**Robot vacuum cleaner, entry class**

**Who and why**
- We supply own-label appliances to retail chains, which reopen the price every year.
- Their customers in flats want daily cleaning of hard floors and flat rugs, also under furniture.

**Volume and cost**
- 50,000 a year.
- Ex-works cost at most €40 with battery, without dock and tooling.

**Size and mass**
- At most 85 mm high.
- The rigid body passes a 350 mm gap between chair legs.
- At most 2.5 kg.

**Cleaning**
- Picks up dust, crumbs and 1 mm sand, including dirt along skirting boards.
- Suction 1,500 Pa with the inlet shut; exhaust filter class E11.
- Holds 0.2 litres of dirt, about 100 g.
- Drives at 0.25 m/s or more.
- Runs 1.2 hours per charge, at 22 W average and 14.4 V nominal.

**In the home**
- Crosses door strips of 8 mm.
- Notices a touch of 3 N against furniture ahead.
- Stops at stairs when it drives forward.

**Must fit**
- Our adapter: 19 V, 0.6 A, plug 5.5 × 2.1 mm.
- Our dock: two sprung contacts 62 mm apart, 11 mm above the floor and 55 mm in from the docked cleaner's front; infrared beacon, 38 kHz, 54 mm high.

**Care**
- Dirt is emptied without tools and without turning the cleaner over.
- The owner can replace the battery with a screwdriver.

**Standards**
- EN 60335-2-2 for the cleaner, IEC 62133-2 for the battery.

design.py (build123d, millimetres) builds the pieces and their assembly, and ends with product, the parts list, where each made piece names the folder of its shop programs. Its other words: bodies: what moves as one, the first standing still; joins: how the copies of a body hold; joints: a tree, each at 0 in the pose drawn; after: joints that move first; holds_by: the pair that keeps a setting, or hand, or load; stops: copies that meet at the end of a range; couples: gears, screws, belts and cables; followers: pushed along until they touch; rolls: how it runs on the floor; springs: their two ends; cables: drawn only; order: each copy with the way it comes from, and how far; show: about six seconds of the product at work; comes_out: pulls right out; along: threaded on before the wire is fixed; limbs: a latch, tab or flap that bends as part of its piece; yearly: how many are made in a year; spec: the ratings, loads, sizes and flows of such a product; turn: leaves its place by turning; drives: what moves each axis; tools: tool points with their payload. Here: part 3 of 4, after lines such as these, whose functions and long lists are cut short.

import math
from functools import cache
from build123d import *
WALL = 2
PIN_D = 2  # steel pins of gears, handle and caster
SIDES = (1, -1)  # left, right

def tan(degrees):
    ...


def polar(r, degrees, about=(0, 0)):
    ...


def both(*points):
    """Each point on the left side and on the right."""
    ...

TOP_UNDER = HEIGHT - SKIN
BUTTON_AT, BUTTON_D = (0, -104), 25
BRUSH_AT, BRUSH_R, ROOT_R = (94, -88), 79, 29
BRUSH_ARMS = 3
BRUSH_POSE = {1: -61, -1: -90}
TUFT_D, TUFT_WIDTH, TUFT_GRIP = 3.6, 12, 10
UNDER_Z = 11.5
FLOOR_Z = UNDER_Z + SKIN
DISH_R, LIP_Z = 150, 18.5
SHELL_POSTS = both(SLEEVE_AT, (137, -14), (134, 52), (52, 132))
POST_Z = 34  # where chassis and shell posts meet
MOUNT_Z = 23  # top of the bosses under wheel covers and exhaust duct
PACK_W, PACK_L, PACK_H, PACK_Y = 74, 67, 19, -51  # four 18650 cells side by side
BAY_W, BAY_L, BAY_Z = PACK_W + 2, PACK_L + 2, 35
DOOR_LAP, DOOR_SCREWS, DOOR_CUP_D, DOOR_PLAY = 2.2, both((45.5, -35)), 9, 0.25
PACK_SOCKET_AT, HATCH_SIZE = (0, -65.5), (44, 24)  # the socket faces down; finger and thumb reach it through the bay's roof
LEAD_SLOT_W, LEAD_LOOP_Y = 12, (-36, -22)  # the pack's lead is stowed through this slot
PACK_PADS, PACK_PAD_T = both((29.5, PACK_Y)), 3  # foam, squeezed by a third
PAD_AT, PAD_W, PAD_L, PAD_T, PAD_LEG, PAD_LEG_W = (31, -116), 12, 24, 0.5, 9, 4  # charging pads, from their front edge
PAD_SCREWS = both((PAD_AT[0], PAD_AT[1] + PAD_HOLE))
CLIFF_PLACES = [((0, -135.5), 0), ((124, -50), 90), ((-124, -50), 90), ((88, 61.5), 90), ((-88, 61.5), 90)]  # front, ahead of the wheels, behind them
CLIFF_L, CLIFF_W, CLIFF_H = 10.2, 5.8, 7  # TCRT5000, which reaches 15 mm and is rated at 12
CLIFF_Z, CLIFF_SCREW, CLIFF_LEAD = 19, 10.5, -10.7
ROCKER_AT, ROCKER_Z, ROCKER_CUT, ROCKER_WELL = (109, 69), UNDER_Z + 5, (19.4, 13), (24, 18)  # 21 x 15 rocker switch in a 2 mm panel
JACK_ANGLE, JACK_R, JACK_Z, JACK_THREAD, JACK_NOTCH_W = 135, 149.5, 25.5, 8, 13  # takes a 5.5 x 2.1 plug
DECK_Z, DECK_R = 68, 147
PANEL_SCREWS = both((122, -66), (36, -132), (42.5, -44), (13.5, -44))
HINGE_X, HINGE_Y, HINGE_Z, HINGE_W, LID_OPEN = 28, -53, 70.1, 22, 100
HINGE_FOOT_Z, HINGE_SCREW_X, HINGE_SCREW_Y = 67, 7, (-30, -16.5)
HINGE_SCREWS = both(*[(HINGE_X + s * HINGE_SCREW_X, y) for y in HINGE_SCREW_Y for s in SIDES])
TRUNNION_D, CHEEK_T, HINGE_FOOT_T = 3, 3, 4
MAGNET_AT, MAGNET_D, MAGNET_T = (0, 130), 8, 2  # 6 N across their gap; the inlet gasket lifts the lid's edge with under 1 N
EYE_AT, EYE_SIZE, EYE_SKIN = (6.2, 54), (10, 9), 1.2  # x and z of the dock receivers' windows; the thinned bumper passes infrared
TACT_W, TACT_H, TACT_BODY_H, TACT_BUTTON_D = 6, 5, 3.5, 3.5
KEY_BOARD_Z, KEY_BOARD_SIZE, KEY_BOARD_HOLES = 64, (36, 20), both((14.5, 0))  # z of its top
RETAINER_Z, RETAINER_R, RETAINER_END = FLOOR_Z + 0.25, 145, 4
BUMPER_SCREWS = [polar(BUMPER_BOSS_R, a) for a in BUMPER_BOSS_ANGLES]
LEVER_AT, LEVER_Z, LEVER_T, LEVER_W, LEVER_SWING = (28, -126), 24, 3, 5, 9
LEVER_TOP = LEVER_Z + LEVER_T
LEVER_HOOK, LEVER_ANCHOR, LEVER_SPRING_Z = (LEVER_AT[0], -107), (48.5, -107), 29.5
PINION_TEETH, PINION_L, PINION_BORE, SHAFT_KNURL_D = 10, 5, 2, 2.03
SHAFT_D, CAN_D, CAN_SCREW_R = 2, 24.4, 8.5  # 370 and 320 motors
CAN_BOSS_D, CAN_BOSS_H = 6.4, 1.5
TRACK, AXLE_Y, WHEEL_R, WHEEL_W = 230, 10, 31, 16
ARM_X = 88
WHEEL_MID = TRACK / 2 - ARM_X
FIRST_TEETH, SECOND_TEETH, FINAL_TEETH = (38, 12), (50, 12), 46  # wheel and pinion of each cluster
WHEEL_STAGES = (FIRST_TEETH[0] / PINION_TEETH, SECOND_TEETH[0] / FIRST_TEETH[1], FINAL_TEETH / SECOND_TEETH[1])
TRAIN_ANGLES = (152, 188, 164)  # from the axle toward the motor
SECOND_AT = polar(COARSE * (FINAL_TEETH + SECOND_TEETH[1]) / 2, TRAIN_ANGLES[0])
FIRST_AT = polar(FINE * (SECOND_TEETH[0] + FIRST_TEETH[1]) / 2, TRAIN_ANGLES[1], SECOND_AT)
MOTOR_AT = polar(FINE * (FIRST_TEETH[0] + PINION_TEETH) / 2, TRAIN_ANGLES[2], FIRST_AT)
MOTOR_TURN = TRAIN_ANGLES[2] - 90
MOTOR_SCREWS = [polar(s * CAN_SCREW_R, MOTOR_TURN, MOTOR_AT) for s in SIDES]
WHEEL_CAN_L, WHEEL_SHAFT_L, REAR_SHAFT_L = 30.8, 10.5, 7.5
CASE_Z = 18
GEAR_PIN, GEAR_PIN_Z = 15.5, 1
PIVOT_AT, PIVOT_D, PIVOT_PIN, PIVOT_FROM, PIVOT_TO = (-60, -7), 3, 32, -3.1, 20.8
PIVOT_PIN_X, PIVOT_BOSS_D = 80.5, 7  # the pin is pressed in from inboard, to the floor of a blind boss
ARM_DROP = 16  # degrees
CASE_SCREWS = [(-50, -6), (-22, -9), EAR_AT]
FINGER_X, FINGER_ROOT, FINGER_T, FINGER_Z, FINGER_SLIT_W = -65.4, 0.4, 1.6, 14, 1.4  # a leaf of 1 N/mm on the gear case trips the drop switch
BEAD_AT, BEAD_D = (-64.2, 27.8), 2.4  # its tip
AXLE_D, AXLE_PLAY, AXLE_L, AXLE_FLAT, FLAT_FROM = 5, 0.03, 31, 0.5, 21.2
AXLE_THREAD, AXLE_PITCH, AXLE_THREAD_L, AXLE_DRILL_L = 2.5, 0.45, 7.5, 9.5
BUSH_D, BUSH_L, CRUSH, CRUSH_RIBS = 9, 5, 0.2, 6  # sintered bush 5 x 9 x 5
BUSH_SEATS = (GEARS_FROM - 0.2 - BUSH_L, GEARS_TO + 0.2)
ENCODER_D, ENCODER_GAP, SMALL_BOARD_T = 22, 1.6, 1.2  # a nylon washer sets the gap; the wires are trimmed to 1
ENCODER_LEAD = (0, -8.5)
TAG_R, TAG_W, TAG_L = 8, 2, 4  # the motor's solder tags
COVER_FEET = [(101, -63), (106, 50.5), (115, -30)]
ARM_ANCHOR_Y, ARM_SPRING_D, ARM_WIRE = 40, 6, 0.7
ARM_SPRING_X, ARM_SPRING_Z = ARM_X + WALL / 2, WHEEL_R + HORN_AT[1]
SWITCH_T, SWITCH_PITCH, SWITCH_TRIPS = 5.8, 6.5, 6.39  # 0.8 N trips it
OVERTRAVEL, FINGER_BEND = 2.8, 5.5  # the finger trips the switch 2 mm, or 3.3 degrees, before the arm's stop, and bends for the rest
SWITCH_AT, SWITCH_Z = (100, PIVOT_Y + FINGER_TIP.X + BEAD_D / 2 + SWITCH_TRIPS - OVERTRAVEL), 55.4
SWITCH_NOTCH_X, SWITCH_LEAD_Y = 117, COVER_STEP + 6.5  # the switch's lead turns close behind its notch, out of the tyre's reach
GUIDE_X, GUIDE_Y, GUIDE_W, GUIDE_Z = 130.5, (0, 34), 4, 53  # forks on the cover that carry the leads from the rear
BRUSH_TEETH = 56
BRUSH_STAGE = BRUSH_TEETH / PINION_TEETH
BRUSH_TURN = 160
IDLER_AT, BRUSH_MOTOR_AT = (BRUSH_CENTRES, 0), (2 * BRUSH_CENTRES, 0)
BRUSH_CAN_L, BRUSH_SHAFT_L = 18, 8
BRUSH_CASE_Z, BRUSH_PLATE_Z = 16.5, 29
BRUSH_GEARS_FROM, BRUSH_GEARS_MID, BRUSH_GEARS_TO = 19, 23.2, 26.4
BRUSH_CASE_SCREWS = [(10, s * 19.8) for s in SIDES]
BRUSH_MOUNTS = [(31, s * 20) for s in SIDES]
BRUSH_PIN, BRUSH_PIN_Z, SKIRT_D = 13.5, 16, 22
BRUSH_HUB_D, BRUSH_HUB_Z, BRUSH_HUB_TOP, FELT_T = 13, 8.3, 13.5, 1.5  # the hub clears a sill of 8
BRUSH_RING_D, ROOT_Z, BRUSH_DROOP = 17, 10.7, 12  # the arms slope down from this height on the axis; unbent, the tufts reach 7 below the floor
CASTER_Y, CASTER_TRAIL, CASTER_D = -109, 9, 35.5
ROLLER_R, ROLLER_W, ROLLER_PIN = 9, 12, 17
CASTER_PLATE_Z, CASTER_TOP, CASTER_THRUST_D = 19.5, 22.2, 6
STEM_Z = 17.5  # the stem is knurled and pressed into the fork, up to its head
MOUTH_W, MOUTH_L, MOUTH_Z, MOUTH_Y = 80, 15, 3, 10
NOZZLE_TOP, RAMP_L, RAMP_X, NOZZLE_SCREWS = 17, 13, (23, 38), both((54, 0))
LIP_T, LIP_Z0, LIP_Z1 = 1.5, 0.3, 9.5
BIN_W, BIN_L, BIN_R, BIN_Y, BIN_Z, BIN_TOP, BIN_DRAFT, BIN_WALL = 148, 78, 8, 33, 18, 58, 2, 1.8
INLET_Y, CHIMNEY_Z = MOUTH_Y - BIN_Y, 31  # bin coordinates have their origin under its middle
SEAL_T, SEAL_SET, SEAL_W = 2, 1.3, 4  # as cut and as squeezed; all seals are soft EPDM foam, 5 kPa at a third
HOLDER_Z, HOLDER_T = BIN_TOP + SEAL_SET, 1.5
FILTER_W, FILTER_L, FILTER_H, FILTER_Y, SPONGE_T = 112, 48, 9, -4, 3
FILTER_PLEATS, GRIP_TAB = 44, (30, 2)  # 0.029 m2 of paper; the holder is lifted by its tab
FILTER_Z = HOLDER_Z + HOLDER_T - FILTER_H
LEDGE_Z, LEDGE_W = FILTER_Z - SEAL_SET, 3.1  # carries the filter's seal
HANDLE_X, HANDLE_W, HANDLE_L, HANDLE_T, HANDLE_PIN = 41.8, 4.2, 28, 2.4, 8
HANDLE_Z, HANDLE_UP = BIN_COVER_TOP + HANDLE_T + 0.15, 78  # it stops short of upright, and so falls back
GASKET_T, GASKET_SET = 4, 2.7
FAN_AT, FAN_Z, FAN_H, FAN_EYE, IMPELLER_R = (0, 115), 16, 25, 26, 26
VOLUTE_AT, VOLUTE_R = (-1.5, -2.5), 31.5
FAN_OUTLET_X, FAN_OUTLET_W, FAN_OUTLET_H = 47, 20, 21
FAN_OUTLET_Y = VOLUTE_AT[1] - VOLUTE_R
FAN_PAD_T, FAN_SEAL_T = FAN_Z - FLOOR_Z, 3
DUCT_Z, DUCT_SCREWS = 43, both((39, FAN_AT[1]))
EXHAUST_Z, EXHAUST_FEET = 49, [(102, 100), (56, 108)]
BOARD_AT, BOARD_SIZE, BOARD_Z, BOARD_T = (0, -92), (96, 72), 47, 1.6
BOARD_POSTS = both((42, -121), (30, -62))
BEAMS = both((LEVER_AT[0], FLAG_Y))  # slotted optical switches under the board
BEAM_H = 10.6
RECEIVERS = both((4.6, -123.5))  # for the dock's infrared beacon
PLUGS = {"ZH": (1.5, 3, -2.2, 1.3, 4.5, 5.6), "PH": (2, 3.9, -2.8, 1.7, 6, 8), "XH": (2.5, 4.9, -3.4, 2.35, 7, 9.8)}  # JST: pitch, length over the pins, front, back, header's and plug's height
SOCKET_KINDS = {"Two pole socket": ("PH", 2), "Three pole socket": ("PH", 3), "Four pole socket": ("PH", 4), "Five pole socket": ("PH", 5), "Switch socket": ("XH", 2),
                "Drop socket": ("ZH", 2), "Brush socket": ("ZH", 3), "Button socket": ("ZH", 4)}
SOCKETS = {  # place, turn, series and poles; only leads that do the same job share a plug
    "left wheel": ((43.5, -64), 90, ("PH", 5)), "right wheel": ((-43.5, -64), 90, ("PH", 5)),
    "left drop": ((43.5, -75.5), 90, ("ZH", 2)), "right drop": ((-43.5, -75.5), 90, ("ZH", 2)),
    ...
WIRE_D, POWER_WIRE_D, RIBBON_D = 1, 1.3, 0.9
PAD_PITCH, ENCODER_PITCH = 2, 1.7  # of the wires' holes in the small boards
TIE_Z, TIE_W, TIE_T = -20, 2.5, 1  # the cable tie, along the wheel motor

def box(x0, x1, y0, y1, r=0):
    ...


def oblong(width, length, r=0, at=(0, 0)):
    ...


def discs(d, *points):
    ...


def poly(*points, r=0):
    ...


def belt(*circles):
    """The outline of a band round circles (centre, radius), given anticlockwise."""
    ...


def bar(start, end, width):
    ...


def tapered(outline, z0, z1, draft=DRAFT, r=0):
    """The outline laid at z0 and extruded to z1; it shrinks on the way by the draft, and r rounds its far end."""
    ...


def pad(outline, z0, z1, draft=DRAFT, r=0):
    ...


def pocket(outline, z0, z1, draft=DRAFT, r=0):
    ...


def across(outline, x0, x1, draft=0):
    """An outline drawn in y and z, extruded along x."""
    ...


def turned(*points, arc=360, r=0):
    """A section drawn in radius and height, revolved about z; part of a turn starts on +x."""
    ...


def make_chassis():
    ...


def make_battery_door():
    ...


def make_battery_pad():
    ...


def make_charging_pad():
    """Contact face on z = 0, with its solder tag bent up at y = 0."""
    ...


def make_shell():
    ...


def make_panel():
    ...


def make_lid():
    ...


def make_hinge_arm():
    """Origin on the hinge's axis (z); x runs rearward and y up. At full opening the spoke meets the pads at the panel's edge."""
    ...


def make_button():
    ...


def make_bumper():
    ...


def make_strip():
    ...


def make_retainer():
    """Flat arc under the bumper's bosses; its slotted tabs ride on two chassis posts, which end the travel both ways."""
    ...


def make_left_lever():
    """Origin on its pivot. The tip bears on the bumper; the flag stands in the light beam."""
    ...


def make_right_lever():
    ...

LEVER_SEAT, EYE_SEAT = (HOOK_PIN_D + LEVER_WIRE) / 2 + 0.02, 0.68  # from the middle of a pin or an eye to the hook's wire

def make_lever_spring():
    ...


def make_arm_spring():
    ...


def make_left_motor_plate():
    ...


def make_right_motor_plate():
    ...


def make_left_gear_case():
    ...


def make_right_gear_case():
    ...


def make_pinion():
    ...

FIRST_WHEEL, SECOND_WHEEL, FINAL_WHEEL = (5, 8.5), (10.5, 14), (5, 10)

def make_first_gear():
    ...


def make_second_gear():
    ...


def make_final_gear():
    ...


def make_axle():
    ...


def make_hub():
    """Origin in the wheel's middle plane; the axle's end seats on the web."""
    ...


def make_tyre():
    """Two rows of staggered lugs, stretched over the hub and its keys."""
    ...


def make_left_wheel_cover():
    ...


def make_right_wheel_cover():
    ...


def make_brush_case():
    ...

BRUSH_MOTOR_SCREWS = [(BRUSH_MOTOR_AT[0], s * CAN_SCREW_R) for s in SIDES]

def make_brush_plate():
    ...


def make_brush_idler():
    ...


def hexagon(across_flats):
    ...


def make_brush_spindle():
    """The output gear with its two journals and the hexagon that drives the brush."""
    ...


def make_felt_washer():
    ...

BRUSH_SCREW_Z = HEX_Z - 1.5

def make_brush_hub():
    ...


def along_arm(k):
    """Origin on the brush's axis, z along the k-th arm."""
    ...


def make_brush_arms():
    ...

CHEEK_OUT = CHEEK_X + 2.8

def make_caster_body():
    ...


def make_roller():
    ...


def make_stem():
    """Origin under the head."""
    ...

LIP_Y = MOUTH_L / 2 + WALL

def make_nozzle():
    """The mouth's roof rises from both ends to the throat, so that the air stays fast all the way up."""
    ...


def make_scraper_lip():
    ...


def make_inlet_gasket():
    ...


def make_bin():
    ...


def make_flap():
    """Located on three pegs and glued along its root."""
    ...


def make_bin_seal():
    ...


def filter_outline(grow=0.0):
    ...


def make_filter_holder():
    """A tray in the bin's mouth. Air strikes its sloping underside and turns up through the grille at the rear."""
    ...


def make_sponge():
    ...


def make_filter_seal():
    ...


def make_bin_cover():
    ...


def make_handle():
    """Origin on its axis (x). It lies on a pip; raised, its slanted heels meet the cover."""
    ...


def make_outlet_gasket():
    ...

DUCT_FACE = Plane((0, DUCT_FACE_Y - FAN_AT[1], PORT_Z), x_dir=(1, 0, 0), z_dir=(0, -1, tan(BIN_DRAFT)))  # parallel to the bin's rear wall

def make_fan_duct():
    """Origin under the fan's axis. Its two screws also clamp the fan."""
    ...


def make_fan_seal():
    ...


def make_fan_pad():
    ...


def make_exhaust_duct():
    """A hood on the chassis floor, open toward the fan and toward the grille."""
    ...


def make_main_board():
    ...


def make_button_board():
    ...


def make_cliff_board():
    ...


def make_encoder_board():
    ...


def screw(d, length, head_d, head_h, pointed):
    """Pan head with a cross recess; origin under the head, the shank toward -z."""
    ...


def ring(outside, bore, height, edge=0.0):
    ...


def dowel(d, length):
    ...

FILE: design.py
def can_motor(length, thread, through):
    """Face on z = 0, can toward -z, screws and tags along x."""
    with BuildPart() as motor:
        pad(discs(CAN_D), 0, 2.5 - length, 0)
        fillet(motor.edges().group_by(Axis.Z)[-1], 0.9)
        pad(discs(CAN_D - 1), 2.5 - length, -length, 0)
        pad(discs(CAN_BOSS_D), CAN_BOSS_H, -length - 1.5, 0)
        for at in both((TAG_R, 0)):
            pad(oblong(0.4, TAG_W, 0, at), -length, -length - TAG_L, 0)
        pocket(discs(SHAFT_D + 0.04), CAN_BOSS_H, -length - 2 if through else 1 - length, 0)
        pocket(discs(thread, *both((CAN_SCREW_R, 0))), 0, -4, 0)
    return motor.part


def motor_shaft(front, rear):
    with BuildPart() as shaft:
        pad(discs(SHAFT_D), -rear, front, 0)
        pad(discs(SHAFT_KNURL_D), front - PINION_L, front - 0.5, 0)
        chamfer(shaft.edges().group_by(Axis.Z)[0] + shaft.edges().group_by(Axis.Z)[-1], 0.2)
    return shaft.part


def make_fan_housing():
    shape = lambda inset: discs(2 * (VOLUTE_R - inset), VOLUTE_AT)
    outlet = lambda inset: box(VOLUTE_AT[0], FAN_OUTLET_X + inset, FAN_OUTLET_Y + inset, FAN_OUTLET_Y + FAN_OUTLET_W - inset)
    with BuildPart() as housing:
        pad(shape(0), 0, FAN_H, 0)
        chamfer(housing.edges().group_by(Axis.Z)[-1], 1.5)
        pad(outlet(0), 0, FAN_OUTLET_H, 0)
        pocket(shape(1.5), 1.5, FAN_H - 2, 0)
        pocket(outlet(1.5), 1.5, FAN_OUTLET_H - 1.5, 0)
        pocket(discs(FAN_EYE), FAN_H, FAN_H - 3, 0)
        pad(discs(22) - discs(3.04), 1.5, 10, 0)  # stator and bearings
    return housing.part


def make_impeller():
    with BuildPart() as impeller:
        add(turned((0, 2), (1.5, 2), (1.5, 10.2), (11.5, 10.2), (11.5, 3), (13.5, 3), (13.5, 12), (IMPELLER_R, 12), (IMPELLER_R, 13.2), (8, 13.2), (0, 18)))
        with PolarLocations(0, 9):
            pad(bar((FAN_EYE / 2 + 0.5, 0), polar(IMPELLER_R - 0.8, -42), 1), 13.2, 20, 0)
        pad(discs(2 * IMPELLER_R) - discs(FAN_EYE - 2), 20, 21.2, 0)
    return impeller.part


def make_battery():
    """Four cells and their protection board in shrink sleeve."""
    pitch = (PACK_W - PACK_H) / 3
    with BuildPart() as pack:
        with BuildSketch(Plane.XZ):
            with Locations((0, PACK_H / 2)):
                with GridLocations(pitch, 0, 4, 1):
                    Circle(PACK_H / 2)
                Rectangle(PACK_W - PACK_H, PACK_H - 2)
        extrude(amount=PACK_L / 2, both=True)
    return pack.part


def make_filter():
    pitch = (FILTER_W - 4) / FILTER_PLEATS
    crest = [(2 - FILTER_W / 2 + k * pitch / 2, 0.8 + (FILTER_H - 1.6) * (k % 2)) for k in range(2 * FILTER_PLEATS + 1)]
    with BuildPart() as element:
        pad(filter_outline() - oblong(FILTER_W - 4.4, FILTER_L - 4, 0, (0, FILTER_Y)), 0, FILTER_H, 0)
        add(Plane.XZ * tapered(poly(*[(x, z + 0.7) for x, z in crest], *[(x, z - 0.7) for x, z in crest[::-1]]), 1 - FILTER_Y - FILTER_L / 2, FILTER_L / 2 - FILTER_Y - 1, 0))
    return element.part


def make_tuft():
    """Straight nylon bristles along z, bound at the root and fanning out flat. They are drawn as the floor bends them: 7 mm toward -x, and level at the tips."""
    start, spread, bundle, droop = ROOT_R + 1, (TUFT_WIDTH - 1.2) / 2, 0.62, math.radians(BRUSH_DROOP)
    bent = (BRUSH_R * math.sin(droop) - ROOT_Z) / math.cos(droop) + bundle
    with BuildPart() as tuft:
        pad(discs(TUFT_D), ROOT_R - TUFT_GRIP, start + 1, 0)
        for root, tip, count in ((0.55, 0, 8), (-0.55, -0.7, 7)):
            for k in range(count):
                share, end = (k - (count - 1) / 2) / 3.5, BRUSH_R - 0.5 * (k % 3)
                way = [(root + (tip - root) * s - bent * s * s * (3 - s) / 2, share * (0.95 + (spread - 0.95) * s), start + (end - start) * s) for s in (0, 0.25, 0.5, 0.75, 1)]
                loft([(Pos(*at) * poly(*[polar(bundle, 60 * j + 8 * k + 3 * count) for j in range(6)])).face() for at in way], ruled=True)
    return tuft.part


SWITCH_L, SWITCH_H, SWITCH_FOOT, SWITCH_TAGS = 12.8, 6.5, -1.5, (-5.08, 0, 5.08)
SWITCH_HINGE, SWITCH_LIFT, SWITCH_REACH, SWITCH_LEVER_W, PLUNGER_X, PLUNGER_D = (-5.4, 5.3), 12.5, 10.8, 3.2, -1.5, 1.6


def make_switch_case():
    """Subminiature microswitch 13 x 6: origin between its holes, the lever toward +y."""
    top = SWITCH_FOOT + SWITCH_H
    face = box(-SWITCH_L / 2, SWITCH_L / 2, SWITCH_FOOT, top)
    with BuildPart() as case:
        pad(face, 0, SWITCH_T, 0)
        chamfer(case.edges().filter_by(Axis.Z), 0.4)
        pocket(discs(PIN_D, *both((SWITCH_PITCH / 2, 0))), 0, SWITCH_T, 0)
        with Locations((PLUNGER_X, top - 1.4, SWITCH_T / 2)):
            Box(PLUNGER_D + 0.9, 2.8, PLUNGER_D + 0.1, mode=Mode.SUBTRACT)
        with Locations((*SWITCH_HINGE, SWITCH_T / 2)):
            Cylinder(0.65, SWITCH_LEVER_W + 0.2, mode=Mode.SUBTRACT)
        pocket(face - box(0.2 - SWITCH_L / 2, SWITCH_L / 2 - 0.2, SWITCH_FOOT + 0.2, top - 0.2), SWITCH_T - 1.2, SWITCH_T - 1.05, 0)
    return case.part


def make_switch_lever():
    head, foot = SWITCH_HINGE[1] + (PLUNGER_X - SWITCH_HINGE[0]) * tan(SWITCH_LIFT) - 0.1, SWITCH_FOOT + SWITCH_H - 1
    with BuildPart() as lever:
        with Locations(Location(SWITCH_HINGE, SWITCH_LIFT)):
            pad(discs(1.2) + box(0, SWITCH_REACH, -0.15, 0.15), (SWITCH_T - SWITCH_LEVER_W) / 2, (SWITCH_T + SWITCH_LEVER_W) / 2, 0)
        with Locations(Location((PLUNGER_X, (head + foot) / 2, SWITCH_T / 2), (90, 0, 0))):
            Cylinder(PLUNGER_D / 2, head - foot)
    return lever.part


def make_switch_terminals():
    with BuildPart() as tags:
        with Locations(*[(x, SWITCH_FOOT - 1.75, SWITCH_T / 2) for x in SWITCH_TAGS]):
            Box(0.5, 3.5, 1.2)
    return tags.part


def make_tact_body():
    side, cover = TACT_W / 2, TACT_BODY_H - 0.4
    leg = [(side - 0.3, 1), (side - 0.3, 1.3), (side + 0.7, 1.3), (side + 0.7, 0.3), (side + 1.5, 0.3), (side + 1.5, 0), (side + 0.4, 0), (side + 0.4, 1)]
    with BuildPart() as body:
        pad(oblong(TACT_W, TACT_W), 0, cover, 0)
        pad(oblong(TACT_W - 0.3, TACT_W - 0.3), cover, TACT_BODY_H, 0)
        pad(discs(0.14 * TACT_W, *both(*[(0.38 * TACT_W, s * 0.38 * TACT_W) for s in SIDES])), TACT_BODY_H, TACT_BODY_H + 0.2, 0)
        pocket(discs(TACT_BUTTON_D + 0.2), TACT_BODY_H, TACT_BODY_H - 1.3, 0)
        for s, y in both((1, -2.25), (1, 2.25)):
            add(Plane.XZ * tapered(poly(*[(s * x, z) for x, z in leg]), y - 0.35, y + 0.35, 0))
    return body.part


def make_tact_plunger():
    with BuildPart() as plunger:
        pad(discs(TACT_BUTTON_D), TACT_BODY_H - 0.8, TACT_H, 0)
        chamfer(plunger.edges().group_by(Axis.Z)[-1], 0.15)
    return plunger.part


ROCKER_RIM, ROCKER_DEPTH, ROCKER_TILT, ROCKER_TAGS, ROCKER_TAG_L = 2, 12.5, 10, (0, 7), 7.5


def make_rocker_housing():
    """Rim's underside on z = 0, the rocker toward +z."""
    with BuildPart() as housing:
        pad(oblong(21, 15, 1), 0, ROCKER_RIM, 0)
        chamfer(housing.edges().group_by(Axis.Z)[-1], 0.5)
        pad(oblong(18.9, 12.7), 0, -ROCKER_DEPTH, 0)
        for side in SIDES:  # snap wedges
            add(Plane.XZ * tapered(poly((side * 9.4, -0.8), (side * 10.15, -2.9), (side * 9.4, -0.65 * ROCKER_DEPTH)), -2.86, 2.86, 0))
        pocket(oblong(16.9, 11.3), ROCKER_RIM, -4.6, 0)
        add(Plane.XZ * tapered(discs(1.3, (0, ROCKER_RIM / 2)), -6.1, 6.1, 0), mode=Mode.SUBTRACT)
        for x in ROCKER_TAGS:
            pad(oblong(0.8, 4.8, 0, (x, 0)), -ROCKER_DEPTH, -ROCKER_DEPTH - ROCKER_TAG_L, 0)
            add(across(discs(1.4, (0, -ROCKER_DEPTH - 0.6 * ROCKER_TAG_L)), x - 1, x + 1), mode=Mode.SUBTRACT)
    return housing.part


def make_rocker():
    """Drawn switched off."""
    r, valley = 8.3, 1.3
    edge = valley + r * tan(ROCKER_TILT)
    with BuildPart() as rocker:
        with Locations(Location((0, 0, ROCKER_RIM / 2), (0, -ROCKER_TILT, 0))):
            add(Plane.XZ * tapered(discs(2 * r) & poly((0, valley), (r, edge), (r, -2), (-r, -2), (-r, edge)), -5.5, 5.5, 0))
            add(Plane.XZ * tapered(discs(1.2), -6.05, 6.05, 0))
    return rocker.part


def make_jack():
    with BuildPart() as jack:
        add(turned((0, -13), (3.25, -13), (3.25, -8), (JACK_THREAD / 2, -8), (JACK_THREAD / 2, 0), (5, 0), (5, 2), (2.8, 2), (2.8, -7), (1, -7), (1, 1), (0, 1)))
    return jack.part


def make_jack_nut():
    with BuildPart() as nut:
        pad(hexagon(13) - discs(JACK_THREAD), 0, 4, 0)
    return nut.part


def make_beam_switch():
    """Slotted optical switch, standing on z = 0; the beam crosses the slot along y."""
    with BuildPart() as switch:
        pad(oblong(6.2, 13.6), 0, BEAM_H, 0)
        pocket(oblong(7, 5), BEAM_H, 2.8, 0)
    return switch.part


def make_cliff_sensor():
    """Emitter and daylight-filtered receiver, each with its lens, and a wall between them."""
    with BuildPart() as sensor:
        pad(oblong(CLIFF_L, CLIFF_W), 0, CLIFF_H - 2, 0)
        pad(oblong(0.8, CLIFF_W), 0, CLIFF_H, 0)
        with Locations(*[(x, y, CLIFF_H - 2) for x, y in both((2.2, 0))]):
            Sphere(1.5)
    return sensor.part


def make_dock_receiver():
    """It stands on z = 0, with its lens toward -y."""
    with BuildPart() as receiver:
        pad(oblong(5, 2.8), 0, 8, 0)
        with Locations((0, -1.4, EYE_AT[1] - BOARD_Z - BOARD_T)):
            Sphere(2)
    return receiver.part


def socket(series, poles):
    """JST header with its keyed plug in it."""
    pitch, over, front, back, header, plug = PLUGS[series]
    length = pitch * (poles - 1) + over
    with BuildPart() as part:
        pad(box(-length / 2, length / 2, front, back), 0, header, 0)
        pad(box(0.3 - length / 2, length / 2 - 0.3, front + 0.8, back - 0.5), header, plug, 0)
        pocket(oblong(length - 3.4, 1.2, 0, (0, back)), header, 2, 0)
    return part.part


def make_cable_tie():
    """Drawn round the wheel motor and its five wires, which lie at +y."""
    loop = lambda grow: belt(((0, 0), CAN_D / 2 + grow), *[((s * 2.2 * WIRE_D, CAN_D / 2 + 0.6 * WIRE_D), 0.6 * WIRE_D + grow) for s in SIDES])
    with BuildPart() as tie:
        pad(loop(TIE_T), -TIE_W / 2, TIE_W / 2, 0)
        pad(oblong(5, 3.6, 0.5, (0, -CAN_D / 2 - 2)), -2.35, 2.35, 0)
        pocket(loop(0), -TIE_W, TIE_W, 0)
    return tie.part


# ================================================================ places
FLIP = Rot(180, 0, 0)
NAME = {1: "left", -1: "right"}
ARM = {s: Plane((s * ARM_X, AXLE_Y, WHEEL_R), x_dir=(0, s, 0), z_dir=(s, 0, 0)).location for s in SIDES}
BRUSH_WAY = {1: BRUSH_TURN, -1: 180 - BRUSH_TURN}
DRIVE = {s: Location((s * BRUSH_AT[0], BRUSH_AT[1]), BRUSH_WAY[s]) for s in SIDES}
BRUSH = {s: Location((s * BRUSH_AT[0], BRUSH_AT[1]), BRUSH_POSE[s]) for s in SIDES}
SWITCH = {1: Pos(*SWITCH_AT, SWITCH_Z) * Rot(0, 0, 180), -1: Pos(-SWITCH_AT[0], SWITCH_AT[1], SWITCH_Z + SWITCH_T) * FLIP}
CLIFFS = [Pos(0, 0, CLIFF_Z) * Location(at, turn) for at, turn in CLIFF_PLACES]
ROCKER = Pos(*ROCKER_AT, ROCKER_Z) * FLIP
JACK = Rot(0, 0, JACK_ANGLE) * Pos(JACK_R, 0, JACK_Z) * Rot(0, 90, 0)
BIN, CASTER, FAN = Pos(0, BIN_Y), Pos(0, CASTER_Y), Pos(*FAN_AT, FAN_Z)
ALONG_X = Rot(0, 90, 0)
BRUSH_MOTOR_Z = BRUSH_PLATE_Z + WALL


def on_arm(side, at=(0, 0), z=0, turn=0):
    """A place in a swing arm; the right one is the mirror of the left."""
    return ARM[side] * Pos(side * at[0], at[1], z) * Rot(0, 0, turn if side > 0 else 180 - turn)


def meshed(turn, count, other, way):
    """How a gear stands that meshes, in the direction way, with one that stands at turn."""
    return way + 180 + 180 / other - (turn - way) * count / other


SECOND_TURN = meshed(0, FINAL_TEETH, SECOND_TEETH[1], TRAIN_ANGLES[0])
FIRST_TURN = meshed(SECOND_TURN, SECOND_TEETH[0], FIRST_TEETH[1], TRAIN_ANGLES[1])
PINION_TURN = meshed(FIRST_TURN, FIRST_TEETH[0], PINION_TEETH, TRAIN_ANGLES[2])

IDLER_TURN = {s: meshed(BRUSH_POSE[s] - BRUSH_WAY[s], BRUSH_TEETH, PINION_TEETH, 0) for s in SIDES}
WHEEL_MOTOR = {s: ARM[s] * Pos(s * MOTOR_AT[0], MOTOR_AT[1]) * Rot(0, 0, s * MOTOR_TURN) for s in SIDES}
ENCODER = {s: WHEEL_MOTOR[s] * Pos(0, 0, -WHEEL_CAN_L - ENCODER_GAP) * FLIP for s in SIDES}
BRUSH_MOTOR = {s: DRIVE[s] * Pos(*BRUSH_MOTOR_AT, BRUSH_MOTOR_Z) * Rot(0, 0, 90) * FLIP for s in SIDES}


def sockets(name):
    return [Pos(0, 0, BOARD_Z + BOARD_T) * Location(at, turn) for at, turn, kind in SOCKETS.values() if kind == SOCKET_KINDS[name]]


if __name__ == "__main__":
    tapping, small_tapping = screw(2.9, 9.5, 5.5, 2.4, True), screw(2.2, 6.5, 4.2, 1.8, True)
    m2, m2_5, m3 = screw(2, 4, 4, 1.6, False), screw(AXLE_THREAD, 8, 5, 2.1, False), screw(3, 5, 5.6, 2.4, False)
    wheel_motor, wheel_shaft = can_motor(WHEEL_CAN_L, 3, True), motor_shaft(WHEEL_SHAFT_L, WHEEL_CAN_L + REAR_SHAFT_L)
    brush_motor, brush_shaft = can_motor(BRUSH_CAN_L, 2, False), motor_shaft(BRUSH_SHAFT_L, BRUSH_CAN_L - 2)
    pinion, first_gear, second_gear, final_gear = make_pinion(), make_first_gear(), make_second_gear(), make_final_gear()
    axle, hub, tyre, arm_spring, encoder_board = make_axle(), make_hub(), make_tyre(), make_arm_spring(), make_encoder_board()
    brush_case, brush_plate, idler, spindle = make_brush_case(), make_brush_plate(), make_brush_idler(), make_brush_spindle()
    brush_hub, brush_arms, tuft, felt = make_brush_hub(), make_brush_arms(), make_tuft(), make_felt_washer()
    hinge_arm, bin_seal, contact, lever_spring = make_hinge_arm(), make_bin_seal(), make_charging_pad(), make_lever_spring()
    cliff_board, cliff_sensor, beam_switch = make_cliff_board(), make_cliff_sensor(), make_beam_switch()
    switch_case, switch_lever, switch_terminals = make_switch_case(), make_switch_lever(), make_switch_terminals()
    bush, magnet, ring_magnet = ring(BUSH_D, AXLE_D, BUSH_L, 0.3), ring(MAGNET_D, 0, MAGNET_T, 0.2), ring(6, SHAFT_D + 0.04, 3, 0.2)
    assembly = Compound(children=[
        Pos() * make_chassis(),  # Chassis-1
        Pos() * make_shell(),  # Upper shell-1
        *[Pos(*at, POST_Z - WALL) * FLIP * tapping for at in SHELL_POSTS],  # Shell screw
        Pos() * make_panel(),  # Front panel-1
        *[Pos(*at, DECK_Z - WALL) * FLIP * small_tapping for at in PANEL_SCREWS],  # Panel screw
        Pos() * make_lid(),  # Lid-1
        *[Plane((s * HINGE_X, HINGE_Y, HINGE_Z), x_dir=(0, 1, 0), z_dir=(1, 0, 0)).location * hinge_arm for s in SIDES],  # Hinge arm
        *[Pos(*at, HINGE_FOOT_Z - HINGE_FOOT_T) * FLIP * screw(2.2, 9.5, 4.2, 1.8, True) for at in HINGE_SCREWS],  # Hinge screw
        *[Pos(*MAGNET_AT, z) * magnet for z in (DECK_Z, TOP_UNDER - MAGNET_T)],  # Lid magnet
        Pos(*BUTTON_AT) * make_button(),  # Button-1
        Pos(*BUTTON_AT, KEY_BOARD_Z - BOARD_T) * make_button_board(),  # Button board-1
        Pos(*BUTTON_AT, KEY_BOARD_Z) * make_tact_body(),  # Tactile switch-1
        Pos(*BUTTON_AT, KEY_BOARD_Z) * make_tact_plunger(),  # Tactile plunger-1
        *[Pos(*BUTTON_AT) * Pos(*at, KEY_BOARD_Z - BOARD_T) * FLIP * small_tapping for at in KEY_BOARD_HOLES],  # Button board screw

        Pos() * make_bumper(),  # Bumper-1
        Pos() * make_strip(),  # Buffer strip-1
        Pos(0, 0, RETAINER_Z) * make_retainer(),  # Bumper retainer-1
        *[Pos(*at, RETAINER_Z) * FLIP * small_tapping for at in BUMPER_SCREWS],  # Bumper screw
        Pos(*LEVER_AT) * make_left_lever(),  # Left bumper lever-1
        Pos(-LEVER_AT[0], LEVER_AT[1]) * make_right_lever(),  # Right bumper lever-1
        *[Pos(*at, LEVER_TOP + 0.3) * ring(9, 3.2, 0.8) for at in both(LEVER_AT)],  # Lever washer
        *[Pos(*at, LEVER_TOP + 1.1) * tapping for at in both(LEVER_AT)],  # Lever screw
        *[Pos(s * (LEVER_HOOK[0] - LEVER_SEAT), LEVER_HOOK[1], LEVER_SPRING_Z) * Rot(90, s * 90, 0) * lever_spring for s in SIDES],  # Lever spring

        Pos() * make_left_wheel_cover(),  # Left wheel cover-1
        Pos() * make_right_wheel_cover(),  # Right wheel cover-1
        *[Pos(s * x, y, MOUNT_Z + WALL) * tapping for s in SIDES for x, y in COVER_FEET],  # Wheel cover screw
        ARM[1] * make_left_motor_plate(),  # Left motor plate-1
        ARM[-1] * make_right_motor_plate(),  # Right motor plate-1
        ARM[1] * make_left_gear_case(),  # Left gear case-1
        ARM[-1] * make_right_gear_case(),  # Right gear case-1
        *[on_arm(s, at) * FLIP * small_tapping for s in SIDES for at in CASE_SCREWS],  # Gear case screw
        *[on_arm(s, PIVOT_AT, PIVOT_PIN_X - ARM_X) * dowel(PIVOT_D, PIVOT_PIN) for s in SIDES],  # Pivot pin
        *[Pos(s * ARM_SPRING_X, ARM_ANCHOR_Y - EYE_SEAT, ARM_SPRING_Z) * Rot(90, 0, 0) * arm_spring for s in SIDES],  # Arm spring
        *[WHEEL_MOTOR[s] * wheel_motor for s in SIDES],  # Wheel motor
        *[WHEEL_MOTOR[s] * wheel_shaft for s in SIDES],  # Wheel motor shaft
        *[on_arm(s, at, WALL) * m3 for s in SIDES for at in MOTOR_SCREWS],  # Wheel motor screw
        *[WHEEL_MOTOR[s] * Pos(0, 0, -WHEEL_CAN_L - ENCODER_GAP) * ring(12, 6.4, ENCODER_GAP) for s in SIDES],  # Encoder spacer
        *[ENCODER[s] * encoder_board for s in SIDES],  # Encoder board
        *[WHEEL_MOTOR[s] * Pos(0, 0, -WHEEL_CAN_L - ENCODER_GAP - 4.7) * ring_magnet for s in SIDES],  # Encoder magnet
        *[WHEEL_MOTOR[s] * Pos(0, 0, TIE_Z) * make_cable_tie() for s in SIDES],  # Cable tie
        *[on_arm(s, MOTOR_AT, FIRST_WHEEL[0] - 0.7, PINION_TURN) * pinion for s in SIDES],  # Pinion
        *[on_arm(s, at, GEAR_PIN_Z) * dowel(PIN_D, GEAR_PIN) for s in SIDES for at in (FIRST_AT, SECOND_AT)],  # Gear pin
        *[on_arm(s, FIRST_AT, 0, FIRST_TURN) * first_gear for s in SIDES],  # First gear
        *[on_arm(s, SECOND_AT, 0, SECOND_TURN) * second_gear for s in SIDES],  # Second gear
        *[on_arm(s) * final_gear for s in SIDES],  # Final gear
        *[on_arm(s, z=z) * bush for s in SIDES for z in BUSH_SEATS],  # Axle bush
        *[on_arm(s) * axle for s in SIDES],  # Axle
        *[on_arm(s, z=WHEEL_MID) * hub for s in SIDES],  # Wheel hub
        *[on_arm(s, z=WHEEL_MID) * tyre for s in SIDES],  # Tyre
        *[on_arm(s, z=AXLE_L + WALL) * m2_5 for s in SIDES],  # Wheel screw
        *[SWITCH[s] * switch_case for s in SIDES],  # Drop switch
        *[SWITCH[s] * switch_lever for s in SIDES],  # Drop switch lever
        *[SWITCH[s] * switch_terminals for s in SIDES],  # Drop switch terminals

        *[DRIVE[s] * brush_case for s in SIDES],  # Brush case
        *[DRIVE[s] * brush_plate for s in SIDES],  # Brush motor plate
        *[DRIVE[s] * Pos(*at, BRUSH_MOTOR_Z) * small_tapping for s in SIDES for at in BRUSH_CASE_SCREWS],  # Brush case screw
        *[DRIVE[s] * Pos(*at, BRUSH_MOTOR_Z) * tapping for s in SIDES for at in BRUSH_MOUNTS],  # Brush drive screw
        *[BRUSH_MOTOR[s] * brush_motor for s in SIDES],  # Brush motor
        *[BRUSH_MOTOR[s] * brush_shaft for s in SIDES],  # Brush motor shaft
        *[DRIVE[s] * Pos(*at, BRUSH_PLATE_Z) * FLIP * m2 for s in SIDES for at in BRUSH_MOTOR_SCREWS],  # Brush motor screw
        *[DRIVE[s] * Pos(*BRUSH_MOTOR_AT, BRUSH_MOTOR_Z - BRUSH_SHAFT_L + PINION_L) * Rot(0, 0, meshed(IDLER_TURN[s], BRUSH_TEETH, PINION_TEETH, 0)) * FLIP * pinion for s in SIDES],  # Pinion
        *[DRIVE[s] * Pos(*IDLER_AT, BRUSH_PIN_Z) * dowel(PIN_D, BRUSH_PIN) for s in SIDES],  # Idler pin
        *[DRIVE[s] * Location(IDLER_AT, IDLER_TURN[s]) * idler for s in SIDES],  # Brush idler gear
        *[BRUSH[s] * spindle for s in SIDES],  # Brush output gear
        *[BRUSH[s] * Pos(0, 0, BRUSH_HUB_TOP) * felt for s in SIDES],  # Felt washer
        *[BRUSH[s] * brush_hub for s in SIDES],  # Brush hub
        *[BRUSH[s] * brush_arms for s in SIDES],  # Brush arms
        *[BRUSH[s] * along_arm(k) * tuft for s in SIDES for k in range(BRUSH_ARMS)],  # Bristle tuft
        *[BRUSH[s] * Pos(0, 0, BRUSH_SCREW_Z) * FLIP * small_tapping for s in SIDES],  # Brush screw

        CASTER * make_caster_body(),  # Caster body-1
        CASTER * Pos(0, 0, STEM_Z) * make_stem(),  # Caster stem-1
        CASTER * Pos(0, 0, CASTER_TOP) * ring(9, 4.3, 0.8),  # Caster washer-1
        CASTER * Pos(0, CASTER_TRAIL, ROLLER_R) * ALONG_X * make_roller(),  # Caster roller-1
        CASTER * Pos(CHEEK_OUT - ROLLER_PIN, CASTER_TRAIL, ROLLER_R) * ALONG_X * dowel(PIN_D, ROLLER_PIN),  # Roller pin-1

        Pos(0, MOUTH_Y) * make_nozzle(),  # Nozzle-1
        Pos(0, MOUTH_Y + LIP_Y + LIP_T) * Rot(90, 0, 0) * make_scraper_lip(),  # Scraper lip-1
        *[Pos(0, MOUTH_Y) * Pos(*at, UNDER_Z - WALL) * FLIP * small_tapping for at in NOZZLE_SCREWS],  # Nozzle screw
        Pos(0, MOUTH_Y, BIN_Z - GASKET_SET) * make_inlet_gasket(),  # Inlet gasket-1
        BIN * make_bin(),  # Bin-1
        Pos(0, MOUTH_Y, CHIMNEY_Z) * make_flap(),  # Inlet flap-1
        *[BIN * Pos(0, 0, z) * bin_seal for z in (HOLDER_Z - SEAL_T, HOLDER_Z + HOLDER_T)],  # Bin seal
        BIN * make_filter_holder(),  # Filter holder-1
        BIN * Pos(0, 0, FILTER_Z - SPONGE_T) * make_sponge(),  # Filter sponge-1
        BIN * Pos(0, 0, LEDGE_Z) * make_filter_seal(),  # Filter seal-1
        BIN * Pos(0, 0, FILTER_Z) * make_filter(),  # Pleated filter-1
        BIN * make_bin_cover(),  # Bin cover-1
        BIN * Pos(0, 0, HANDLE_Z) * make_handle(),  # Bin handle-1
        *[BIN * Pos(s * (HANDLE_X + HANDLE_W), 0, HANDLE_Z) * Rot(0, -s * 90, 0) * dowel(PIN_D, HANDLE_PIN) for s in SIDES],  # Handle pin
        Pos(*FAN_AT) * DUCT_FACE.location * make_outlet_gasket(),  # Outlet gasket-1
        Pos(*FAN_AT) * make_fan_duct(),  # Fan duct-1
        *[Pos(*at, DUCT_Z + WALL) * tapping for at in DUCT_SCREWS],  # Fan duct screw
        Pos(*FAN_AT, DUCT_Z - FAN_SEAL_T) * make_fan_seal(),  # Fan seal-1
        FAN * make_fan_housing(),  # Fan housing-1
        FAN * make_impeller(),  # Fan impeller-1
        Pos(*FAN_AT, FLOOR_Z) * Pos(*VOLUTE_AT) * make_fan_pad(),  # Fan pad-1
        Pos() * make_exhaust_duct(),  # Exhaust duct-1
        *[Pos(*at, MOUNT_Z + WALL) * tapping for at in EXHAUST_FEET],  # Exhaust screw

        Pos(0, PACK_Y, FLOOR_Z) * make_battery(),  # Battery pack-1
        *[Pos(*at, BAY_Z - PACK_PAD_T) * make_battery_pad() for at in PACK_PADS],  # Battery pad
        Pos(0, PACK_Y, UNDER_Z) * make_battery_door(),  # Battery door-1
        *[Pos(*at, FLOOR_Z) * FLIP * tapping for at in DOOR_SCREWS],  # Door screw
        *[Pos(*at, UNDER_Z - PAD_T) * contact for at in both(PAD_AT)],  # Charging pad
        *[Pos(*at, UNDER_Z - PAD_T) * FLIP * small_tapping for at in PAD_SCREWS],  # Pad screw
        ROCKER * make_rocker_housing(),  # Main switch-1
        ROCKER * make_rocker(),  # Main switch rocker-1
        JACK * Pos(0, 0, 2.5) * make_jack(),  # Charging jack-1
        JACK * Pos(0, 0, -4.1) * make_jack_nut(),  # Jack nut-1
        *[place * Pos(0, 0, SMALL_BOARD_T) * FLIP * cliff_board for place in CLIFFS],  # Cliff board
        *[place * FLIP * cliff_sensor for place in CLIFFS],  # Cliff sensor
        *[place * Pos(CLIFF_SCREW, 0, SMALL_BOARD_T) * small_tapping for place in CLIFFS],  # Cliff board screw
        Pos(*BOARD_AT, BOARD_Z) * make_main_board(),  # Main board-1
        *[Pos(*at, BOARD_Z + BOARD_T) * tapping for at in BOARD_POSTS],  # Main board screw
        *[Pos(*at, BOARD_Z) * FLIP * beam_switch for at in BEAMS],  # Optical switch
        *[place * socket(*SOCKET_KINDS["Two pole socket"]) for place in sockets("Two pole socket")],  # Two pole socket
        *[place * socket(*SOCKET_KINDS["Three pole socket"]) for place in sockets("Three pole socket")],  # Three pole socket
        *[place * socket(*SOCKET_KINDS["Four pole socket"]) for place in sockets("Four pole socket")],  # Four pole socket
        *[place * socket(*SOCKET_KINDS["Five pole socket"]) for place in sockets("Five pole socket")],  # Five pole socket
        *[place * socket(*SOCKET_KINDS["Switch socket"]) for place in sockets("Switch socket")],  # Switch socket
        *[place * socket(*SOCKET_KINDS["Drop socket"]) for place in sockets("Drop socket")],  # Drop socket
        *[place * socket(*SOCKET_KINDS["Brush socket"]) for place in sockets("Brush socket")],  # Brush socket
        *[place * socket(*SOCKET_KINDS["Button socket"]) for place in sockets("Button socket")],  # Button socket
        Pos(*PACK_SOCKET_AT, BOARD_Z) * Rot(0, 180, 0) * socket("XH", 3),  # Battery socket-1
        *[Pos(*at, BOARD_Z + BOARD_T) * make_dock_receiver() for at in RECEIVERS],  # Dock receiver
    ])


# ================================================================ product
UP, DOWN = [0, 0, 1], [0, 0, -1]
NUMBER = {1: 1, -1: 2}


def made(name, material, finish, **more):
    return {name: {"folder": name.lower().replace(" ", "_"), "material": material, "finish": finish, **more}}


def bought(names, what, **more):
    return {name: {"bought": what, **more} for name in names.split(", ")}


def knurled(name, d, length):
    return bought(name, f"ground pin {d} x {length}, knurled for plastics at the end that is held", material="stainless steel", finish="stainless steel", grams=round(0.0062 * d * d * length, 2))


def copies(name, count, first=1):
    return [f"{name}-{k}" for k in range(first, first + count)]


def own(side, name, count=1):
    """The copies of a piece that belong to one side."""
    return copies(name, count, 1 if side > 0 else count + 1)


def one(side, name):
    return f"{name}-{NUMBER[side]}"


def handed(side, name):
    return f"{NAME[side].title()} {name}-1"


def xyz(place):
    return list(place.position)


def put(names, way=None, travel=30):
    return {"put": [names] if isinstance(names, str) else names, **({"from": way, "travel": travel} if way else {})}


def group(name, *steps):
    return {"group": name, "steps": list(steps)}


def hinge(name, on, at, axis, **more):
    return {"name": name, "type": "hinge", "on": on, "moves": name, "at": list(at), "axis": axis, **more}


def wire(d, colour, points, bodies):
    """One core through its corners, each rounded to more than three diameters."""
    ways = [(b - a).normalized() for a, b in zip(points, points[1:])]
    through = [[bodies[0], list(points[0]), list(ways[0])]]
    for body, corner, before, after in zip(bodies[1:], points[1:], ways, ways[1:]):
        cut = 3.3 * d * tan(before.get_angle(after) / 2)
        through += [[body, list(corner - before * cut), list(before)], [body, list(corner + after * cut), list(after)]]
    return {"d": d, "finish": f"{colour} plastic", "through": through + [[bodies[-1], list(points[-1]), list(ways[-1])]]}


def lead(name, d, colours, start, pitch, corners, height, poles=None, carried=()):
    """Cores side by side, from terminals that lie a pitch apart about start, over the corners, and from a height down into the named socket.
    poles: the socket's pins that they take, if not all; carried: the bodies of the first points."""
    at, turn, (series, count) = SOCKETS[name]
    points = [Vector(p) for p in (start, *corners, (*at, height), (*at, BOARD_Z + BOARD_T + PLUGS[series][-1]))]
    ways = [(b - a).normalized() for a, b in zip(points, points[1:])]
    beside, mitres = (Vector(pitch) - ways[0] * ways[0].dot(Vector(pitch))).normalized(), []
    for before, after in zip(ways, ways[1:]):
        middle = (before + after).normalized()
        mitres.append(beside - before * (beside.dot(middle) / before.dot(middle)))
        beside -= middle * (2 * beside.dot(middle))
    row, colours, cores = Vector(*polar(PLUGS[series][0], turn)), colours.split(), []
    for k, colour in enumerate(colours):
        place, pole = k - (len(colours) - 1) / 2, (poles or range(count))[k] - (count - 1) / 2
        shifts = [Vector(pitch) * place, *[mitre * (1.05 * d * place) for mitre in mitres[:-1]], row * pole, row * pole]
        cores.append(wire(d, colour, [p + shift for p, shift in zip(points, shifts)], [*carried, *["frame"] * (len(points) - len(carried))]))
    return cores


def step(place, way):
    """A vector of a placed part, in the robot's axes."""
    return (place * Pos(*way)).position - place.position


def round_the_wheel(side, z):
    return [(side * x, y, z) for x, y in ((122, 58), (GUIDE_X, 44), (GUIDE_X, -40), (124, -66))]


def cliff_lead(name, place, corners):
    pad = xyz(place * Pos(CLIFF_LEAD, 0, SMALL_BOARD_T))
    return lead(name, WIRE_D, "red yellow black", pad, step(place, (0, PAD_PITCH, 0)), [(*pad[:2], corners[0][2]), *corners], 61.5)


def pack_lead():
    """Its loop is the slack that lets the pack lie beside the bay while it is plugged in."""
    (front, rear), plug_y, valley = LEAD_LOOP_Y, PACK_SOCKET_AT[1], FLOOR_Z + PACK_H - 1
    way = [(rear, valley), (rear, 62), (front, 62), (front, valley + 0.8), (plug_y, valley + 0.8), (plug_y, BOARD_Z - PLUGS["XH"][-1])]
    return [wire(POWER_WIRE_D, colour, [Vector(k * PLUGS["XH"][0], y, z) for y, z in way], ["frame"] * len(way)) for k, colour in ((1, "red"), (0, "white"), (-1, "black"))]


def side_leads(s):
    n, motor, switch_z, pad_y = NAME[s], WHEEL_MOTOR[s], SWITCH_Z + SWITCH_T / 2, PAD_AT[1] + PAD_T / 2
    pads, bow, along_can = -WHEEL_CAN_L - ENCODER_GAP - SMALL_BOARD_T, -WHEEL_CAN_L - ENCODER_GAP - 7.2, CAN_D / 2 + 0.6 * WIRE_D
    loop = [xyz(motor * Pos(0, r, z)) for r, z in ((-ENCODER_LEAD[1], pads), (-ENCODER_LEAD[1], bow), (along_can + 3, bow), (along_can + 3, pads), (along_can, TIE_Z - 5), (along_can, TIE_Z + 8))]
    tags = xyz(BRUSH_MOTOR[s] * Pos(0, 0, -BRUSH_CAN_L - TAG_L))
    return [
        *lead(f"{n} wheel", WIRE_D, "red orange white grey black", loop[0], step(motor, (-ENCODER_PITCH, 0, 0)), [*loop[1:], (loop[-1][0], -47, 62), (s * 58, -64, 62)], 62, carried=[f"{n} arm"] * len(loop)),
        *lead(f"{n} drop", WIRE_D, "blue black", (s * SWITCH_AT[0], SWITCH_AT[1] + 5, switch_z), (2 * s * SWITCH_TAGS[2], 0, 0),
              [(s * (SWITCH_AT[0] + 4), SWITCH_LEAD_Y, switch_z), (s * SWITCH_NOTCH_X, SWITCH_LEAD_Y, switch_z), (s * SWITCH_NOTCH_X, -64, switch_z), (s * 70, -75.5, 61)], 61),
        *lead(f"{n} brush", WIRE_D, "red black", tags, step(BRUSH_MOTOR[s], (2 * s * TAG_R, 0, 0)), [(*tags[:2], 63.5), (s * 54, -84, 61.5)], 61.5, poles=[0, 2]),
        *cliff_lead(f"{n} cliff", CLIFFS[NUMBER[s]], [(s * 100, -100, 38), (s * 56, -112, 38), (s * 56, -112, 61.5)]),
        *cliff_lead(f"{n} rear", CLIFFS[NUMBER[s] + 2], [*round_the_wheel(s, 60), (s * 62, -126, 60)]),
        *lead("pads", WIRE_D, "red" if s > 0 else "black", (s * (PAD_AT[0] - PAD_LEG_W / 2), pad_y, LIP_Z), (0, 0, 1),
              [(s * 22, pad_y, LIP_Z), (s * 17, -133, LIP_Z), *([] if s > 0 else [(-17, -133, 43), (15, -133, 43)]), (14 - s, -133, 60)], 60, poles=[NUMBER[s] - 1])]


def side_bodies(s):
    n = NAME[s]
    return {
        f"{n} arm": [handed(s, "motor plate"), handed(s, "gear case"), one(s, "Wheel motor"), one(s, "Encoder spacer"), one(s, "Encoder board"), one(s, "Cable tie"), *own(s, "Gear case screw", 3), *own(s, "Wheel motor screw", 2),
                     *own(s, "Gear pin", 2), *own(s, "Axle bush", 2)],
        f"{n} wheel": [one(s, p) for p in ("Axle", "Final gear", "Wheel hub", "Tyre", "Wheel screw")],
        f"{n} second gear": own(s, "Second gear"),
        f"{n} first gear": own(s, "First gear"),
        f"{n} wheel rotor": [one(s, p) for p in ("Wheel motor shaft", "Pinion", "Encoder magnet")],
        f"{n} drop switch": own(s, "Drop switch lever"),
        f"{n} brush": [*[one(s, p) for p in ("Brush output gear", "Brush hub", "Brush arms", "Felt washer", "Brush screw")], *own(s, "Bristle tuft", BRUSH_ARMS)],
        f"{n} brush idler": own(s, "Brush idler gear"),
        f"{n} brush rotor": [one(s, "Brush motor shaft"), f"Pinion-{NUMBER[s] + 2}"],
        f"{n} lever": [handed(s, "bumper lever")]}


def side_joints(s):
    n, x_way, sweep = NAME[s], [1, 0, 0], [0, 0, -s]  # seen from above, the left brush turns clockwise
    return [
        hinge(f"{n} arm", "frame", xyz(on_arm(s, PIVOT_AT, CASE_Z / 2)), [-1, 0, 0], range=[0, ARM_DROP], lifted=True),
        hinge(f"{n} wheel", f"{n} arm", xyz(on_arm(s, z=CASE_Z / 2)), x_way),
        hinge(f"{n} second gear", f"{n} arm", xyz(on_arm(s, SECOND_AT, CASE_Z / 2)), x_way),
        hinge(f"{n} first gear", f"{n} arm", xyz(on_arm(s, FIRST_AT, CASE_Z / 2)), x_way),
        hinge(f"{n} wheel rotor", f"{n} arm", xyz(on_arm(s, MOTOR_AT)), x_way),
        hinge(f"{n} drop switch", "frame", xyz(SWITCH[s] * Pos(*SWITCH_HINGE, SWITCH_T / 2)), sweep, range=[0, 10.5]),
        hinge(f"{n} brush", "frame", xyz(DRIVE[s] * Pos(0, 0, BRUSH_CASE_Z)), sweep),
        hinge(f"{n} brush idler", "frame", xyz(DRIVE[s] * Pos(*IDLER_AT, BRUSH_GEARS_MID)), sweep),
        hinge(f"{n} brush rotor", "frame", xyz(BRUSH_MOTOR[s]), sweep),
        hinge(f"{n} lever", "frame", (s * LEVER_AT[0], LEVER_AT[1], LEVER_Z), [0, 0, s], range=[0, LEVER_SWING])]


def side_couples(s):
    n = NAME[s]
    mesh = lambda follows, drive, ratio, a, b: {"follows": f"{n} {follows}", "drive": f"{n} {drive}", "ratio": -ratio, "between": [a, b]}
    return [
        mesh("second gear", "wheel", WHEEL_STAGES[2], one(s, "Second gear"), one(s, "Final gear")),
        mesh("first gear", "second gear", WHEEL_STAGES[1], one(s, "First gear"), one(s, "Second gear")),
        mesh("wheel rotor", "first gear", WHEEL_STAGES[0], one(s, "Pinion"), one(s, "First gear")),
        mesh("brush idler", "brush", BRUSH_STAGE, one(s, "Brush idler gear"), one(s, "Brush output gear")),
        mesh("brush rotor", "brush idler", BRUSH_STAGE, f"Pinion-{NUMBER[s] + 2}", one(s, "Brush idler gear"))]


def side_joins(s):
    plate, case, cover = handed(s, "motor plate"), handed(s, "gear case"), handed(s, "wheel cover")
    return [
        *[[pin, plate, "press"] for pin in own(s, "Gear pin", 2)],
        *[[bush, half, "press"] for bush, half in zip(own(s, "Axle bush", 2), (plate, case))],
        [one(s, "Pinion"), one(s, "Wheel motor shaft"), "press"], [one(s, "Encoder magnet"), one(s, "Wheel motor shaft"), "glue"],
        [one(s, "Encoder board"), one(s, "Wheel motor"), "solder"], [one(s, "Cable tie"), one(s, "Wheel motor"), "tie"],
        [one(s, "Wheel screw"), one(s, "Axle"), "glue"],  # its locking patch
        [one(s, "Final gear"), one(s, "Axle"), "press"], [one(s, "Tyre"), one(s, "Wheel hub"), "press"],
        [one(s, "Pivot pin"), cover, "press"], [one(s, "Drop switch"), cover, "glue"],
        [f"Pinion-{NUMBER[s] + 2}", one(s, "Brush motor shaft"), "press"], [one(s, "Idler pin"), one(s, "Brush case"), "press"],
        *[[one(s, "Brush arms"), insert, "overmould"] for insert in [one(s, "Brush hub"), *own(s, "Bristle tuft", BRUSH_ARMS)]],
        [one(s, "Handle pin"), "Bin handle-1", "press"], *[[one(s, sensor), "Main board-1", "solder"] for sensor in ("Optical switch", "Dock receiver")]]


def wheel_module(s):
    n, out, inward = NAME[s], [s, 0, 0], [-s, 0, 0]
    bushes = own(s, "Axle bush", 2)
    return [
        group(f"{n} axle", put(own(s, "Axle")), put(own(s, "Final gear"), out, 40)),
        group(f"{n} case", put(handed(s, "gear case")), put(bushes[1], inward)),
        group(f"{n} rim", put(own(s, "Wheel hub")), put(own(s, "Tyre"), inward)),
        group(f"{n} gearbox", put(handed(s, "motor plate")), put([bushes[0], *own(s, "Gear pin", 2)], out), put([one(s, "Wheel motor"), one(s, "Wheel motor shaft")], inward),
              put(own(s, "Wheel motor screw", 2), out), put(own(s, "Pinion"), out), put(own(s, "First gear"), out), put(f"@{n} axle", out), put(own(s, "Second gear"), out),
              put(f"@{n} case", out, 40), put(own(s, "Gear case screw", 3), inward), put(own(s, "Encoder spacer"), inward), put(own(s, "Encoder board"), inward), put(own(s, "Encoder magnet"), inward),
              {**put(own(s, "Cable tie")), "in_place": "tied"}, put(f"@{n} rim", out), put(own(s, "Wheel screw"), out)),
        group(f"{n} wheel module", put(handed(s, "wheel cover")), put([one(s, "Drop switch" + part) for part in ("", " lever", " terminals")], DOWN, 60),
              put(f"@{n} gearbox", DOWN, 70), put(own(s, "Pivot pin"), inward, 50), put(own(s, "Arm spring"), UP)),
        put(f"@{n} wheel module", UP, 90), put(own(s, "Wheel cover screw", 3), UP, 60)]


def brush_drive(s):
    n = NAME[s]
    return [
        group(f"{n} brush motor", put(own(s, "Brush motor plate")), put([one(s, "Brush motor"), one(s, "Brush motor shaft")], UP), put(own(s, "Brush motor screw", 2), DOWN),
              put(f"Pinion-{NUMBER[s] + 2}", DOWN)),
        group(f"{n} brush drive", put(own(s, "Brush case")), put(own(s, "Idler pin"), UP), put(own(s, "Brush output gear"), UP), put(own(s, "Brush idler gear"), UP),
              put(f"@{n} brush motor", UP), put(own(s, "Brush case screw", 2), UP)),
        put(f"@{n} brush drive", UP, 70), put(own(s, "Brush drive screw", 2), UP, 50)]


def side_brush(s):
    return [group(f"{NAME[s]} side brush", put([one(s, "Brush hub"), *own(s, "Bristle tuft", BRUSH_ARMS)]), put(own(s, "Brush arms"), DOWN)),  # moulded over them
            put(own(s, "Felt washer"), DOWN), put(f"@{NAME[s]} side brush", DOWN), put(own(s, "Brush screw"), DOWN)]


def finger_limb(s):
    across_leaf = sorted(s * x for x in (FINGER_X - 1, FINGER_X + FINGER_T + FINGER_SLIT_W - 0.2))
    return {"name": f"{NAME[s]} finger", "of": handed(s, "gear case"), "box": [[across_leaf[0], FINGER_ROOT, 0], [across_leaf[1], BEAD_AT[1] + BEAD_D, CASE_Z]],
            "at": xyz(on_arm(s, (FINGER_X + FINGER_T / 2, FINGER_ROOT), (WALL + FINGER_Z) / 2)), "axis": [1, 0, 0], "range": [0, FINGER_BEND]}


def can_threads(d, pitch):
    return [{"male": False, "d": d, "pitch": pitch, "from": [s * CAN_SCREW_R, 0, 0], "to": [s * CAN_SCREW_R, 0, -4]} for s in SIDES]


SOCKET_COPIES = [copy for name in SOCKET_KINDS for copy in copies(name, len(sockets(name)))]
WHITE, BLACK, GREY, IVORY = "#f4f3f5 plastic", "#1e1e20 plastic", "#77797c plastic", "#ece6d2 plastic"

WHEEL_MOTOR_UNIT = "brushed DC motor 370, knurled shaft and rear shaft, 12 V, 5600 rpm, 2.5 mN m, 1.1 A stalled"
BRUSH_MOTOR_UNIT = "brushed DC motor 320, knurled shaft, 12 V, 5200 rpm, 0.9 mN m, 0.35 A stalled"
FAN_UNIT = "brushless DC motor with centrifugal blower, 14.4 V 14 W, 18000 rpm, 1500 Pa, with driver, ball bearings and speed signal"
DROP_UNIT = "subminiature microswitch with lever, 13 x 6, 3 A, PCB"
TACT_UNIT = "tactile switch 6 x 6 x 5, surface mount, 1.6 N"
ROCKER_UNIT = "rectangular rocker switch 21 x 15, cut-out 19.2 x 13, 1-pole, 10 A"
JACK_WAY = [*polar(1, JACK_ANGLE), 0]

product = {
    "name": "Slim round robot vacuum cleaner",
    "yearly": 50000,
    "pieces": {
        **made("Chassis", "PC-ABS V0", BLACK), **made("Battery door", "PC-ABS V0", BLACK), **made("Nozzle", "ABS", BLACK),
        **made("Upper shell", "ABS", WHITE), **made("Front panel", "ABS", WHITE), **made("Lid", "ABS", WHITE), **made("Button", "PC", WHITE),
        **made("Hinge arm", "PA6-GF30", BLACK),
        **made("Bumper", "ABS", WHITE), **made("Bumper retainer", "ABS", WHITE), **made("Buffer strip", "rubber EPDM", "black rubber"),
        **made("Left bumper lever", "acetal (POM)", BLACK), **made("Right bumper lever", "acetal (POM)", BLACK),  # carbon black: the flags must stop infrared
        **made("Lever spring", "stainless steel 304", "stainless steel"), **made("Arm spring", "spring steel", "zinc steel"),
        **made("Left wheel cover", "ABS", BLACK), **made("Right wheel cover", "ABS", BLACK),
        **made("Left motor plate", "ABS", GREY), **made("Right motor plate", "ABS", GREY), **made("Left gear case", "ABS", GREY), **made("Right gear case", "ABS", GREY),
        **made("Pinion", "brass C360", "brass"), **made("First gear", "acetal (POM)", IVORY), **made("Second gear", "PA6", IVORY), **made("Final gear", "acetal (POM)", IVORY),
        **made("Axle", "stainless steel 303", "stainless steel"), **made("Wheel hub", "acetal (POM)", GREY), **made("Tyre", "TPE", "black rubber"),  # 50 Shore A, for its grip on sills
        **made("Brush case", "PA6", GREY), **made("Brush motor plate", "PA6", GREY), **made("Brush idler gear", "PA6", IVORY), **made("Brush output gear", "acetal (POM)", IVORY),
        **made("Felt washer", "felt", "grey felt"), **made("Brush hub", "PP", BLACK), **made("Brush arms", "TPE", "#d9772b plastic"),
        **made("Caster body", "PA6", BLACK), **made("Caster roller", "acetal (POM)", IVORY), **made("Caster stem", "cold-heading steel C10C", "zinc steel"),
        **made("Scraper lip", "rubber NR", "black rubber"), **made("Inlet flap", "rubber NR", "black rubber"),
        **made("Bin", "PC", "clear"), **made("Bin cover", "ABS", GREY), **made("Bin handle", "ABS", BLACK), **made("Filter holder", "ABS", GREY),
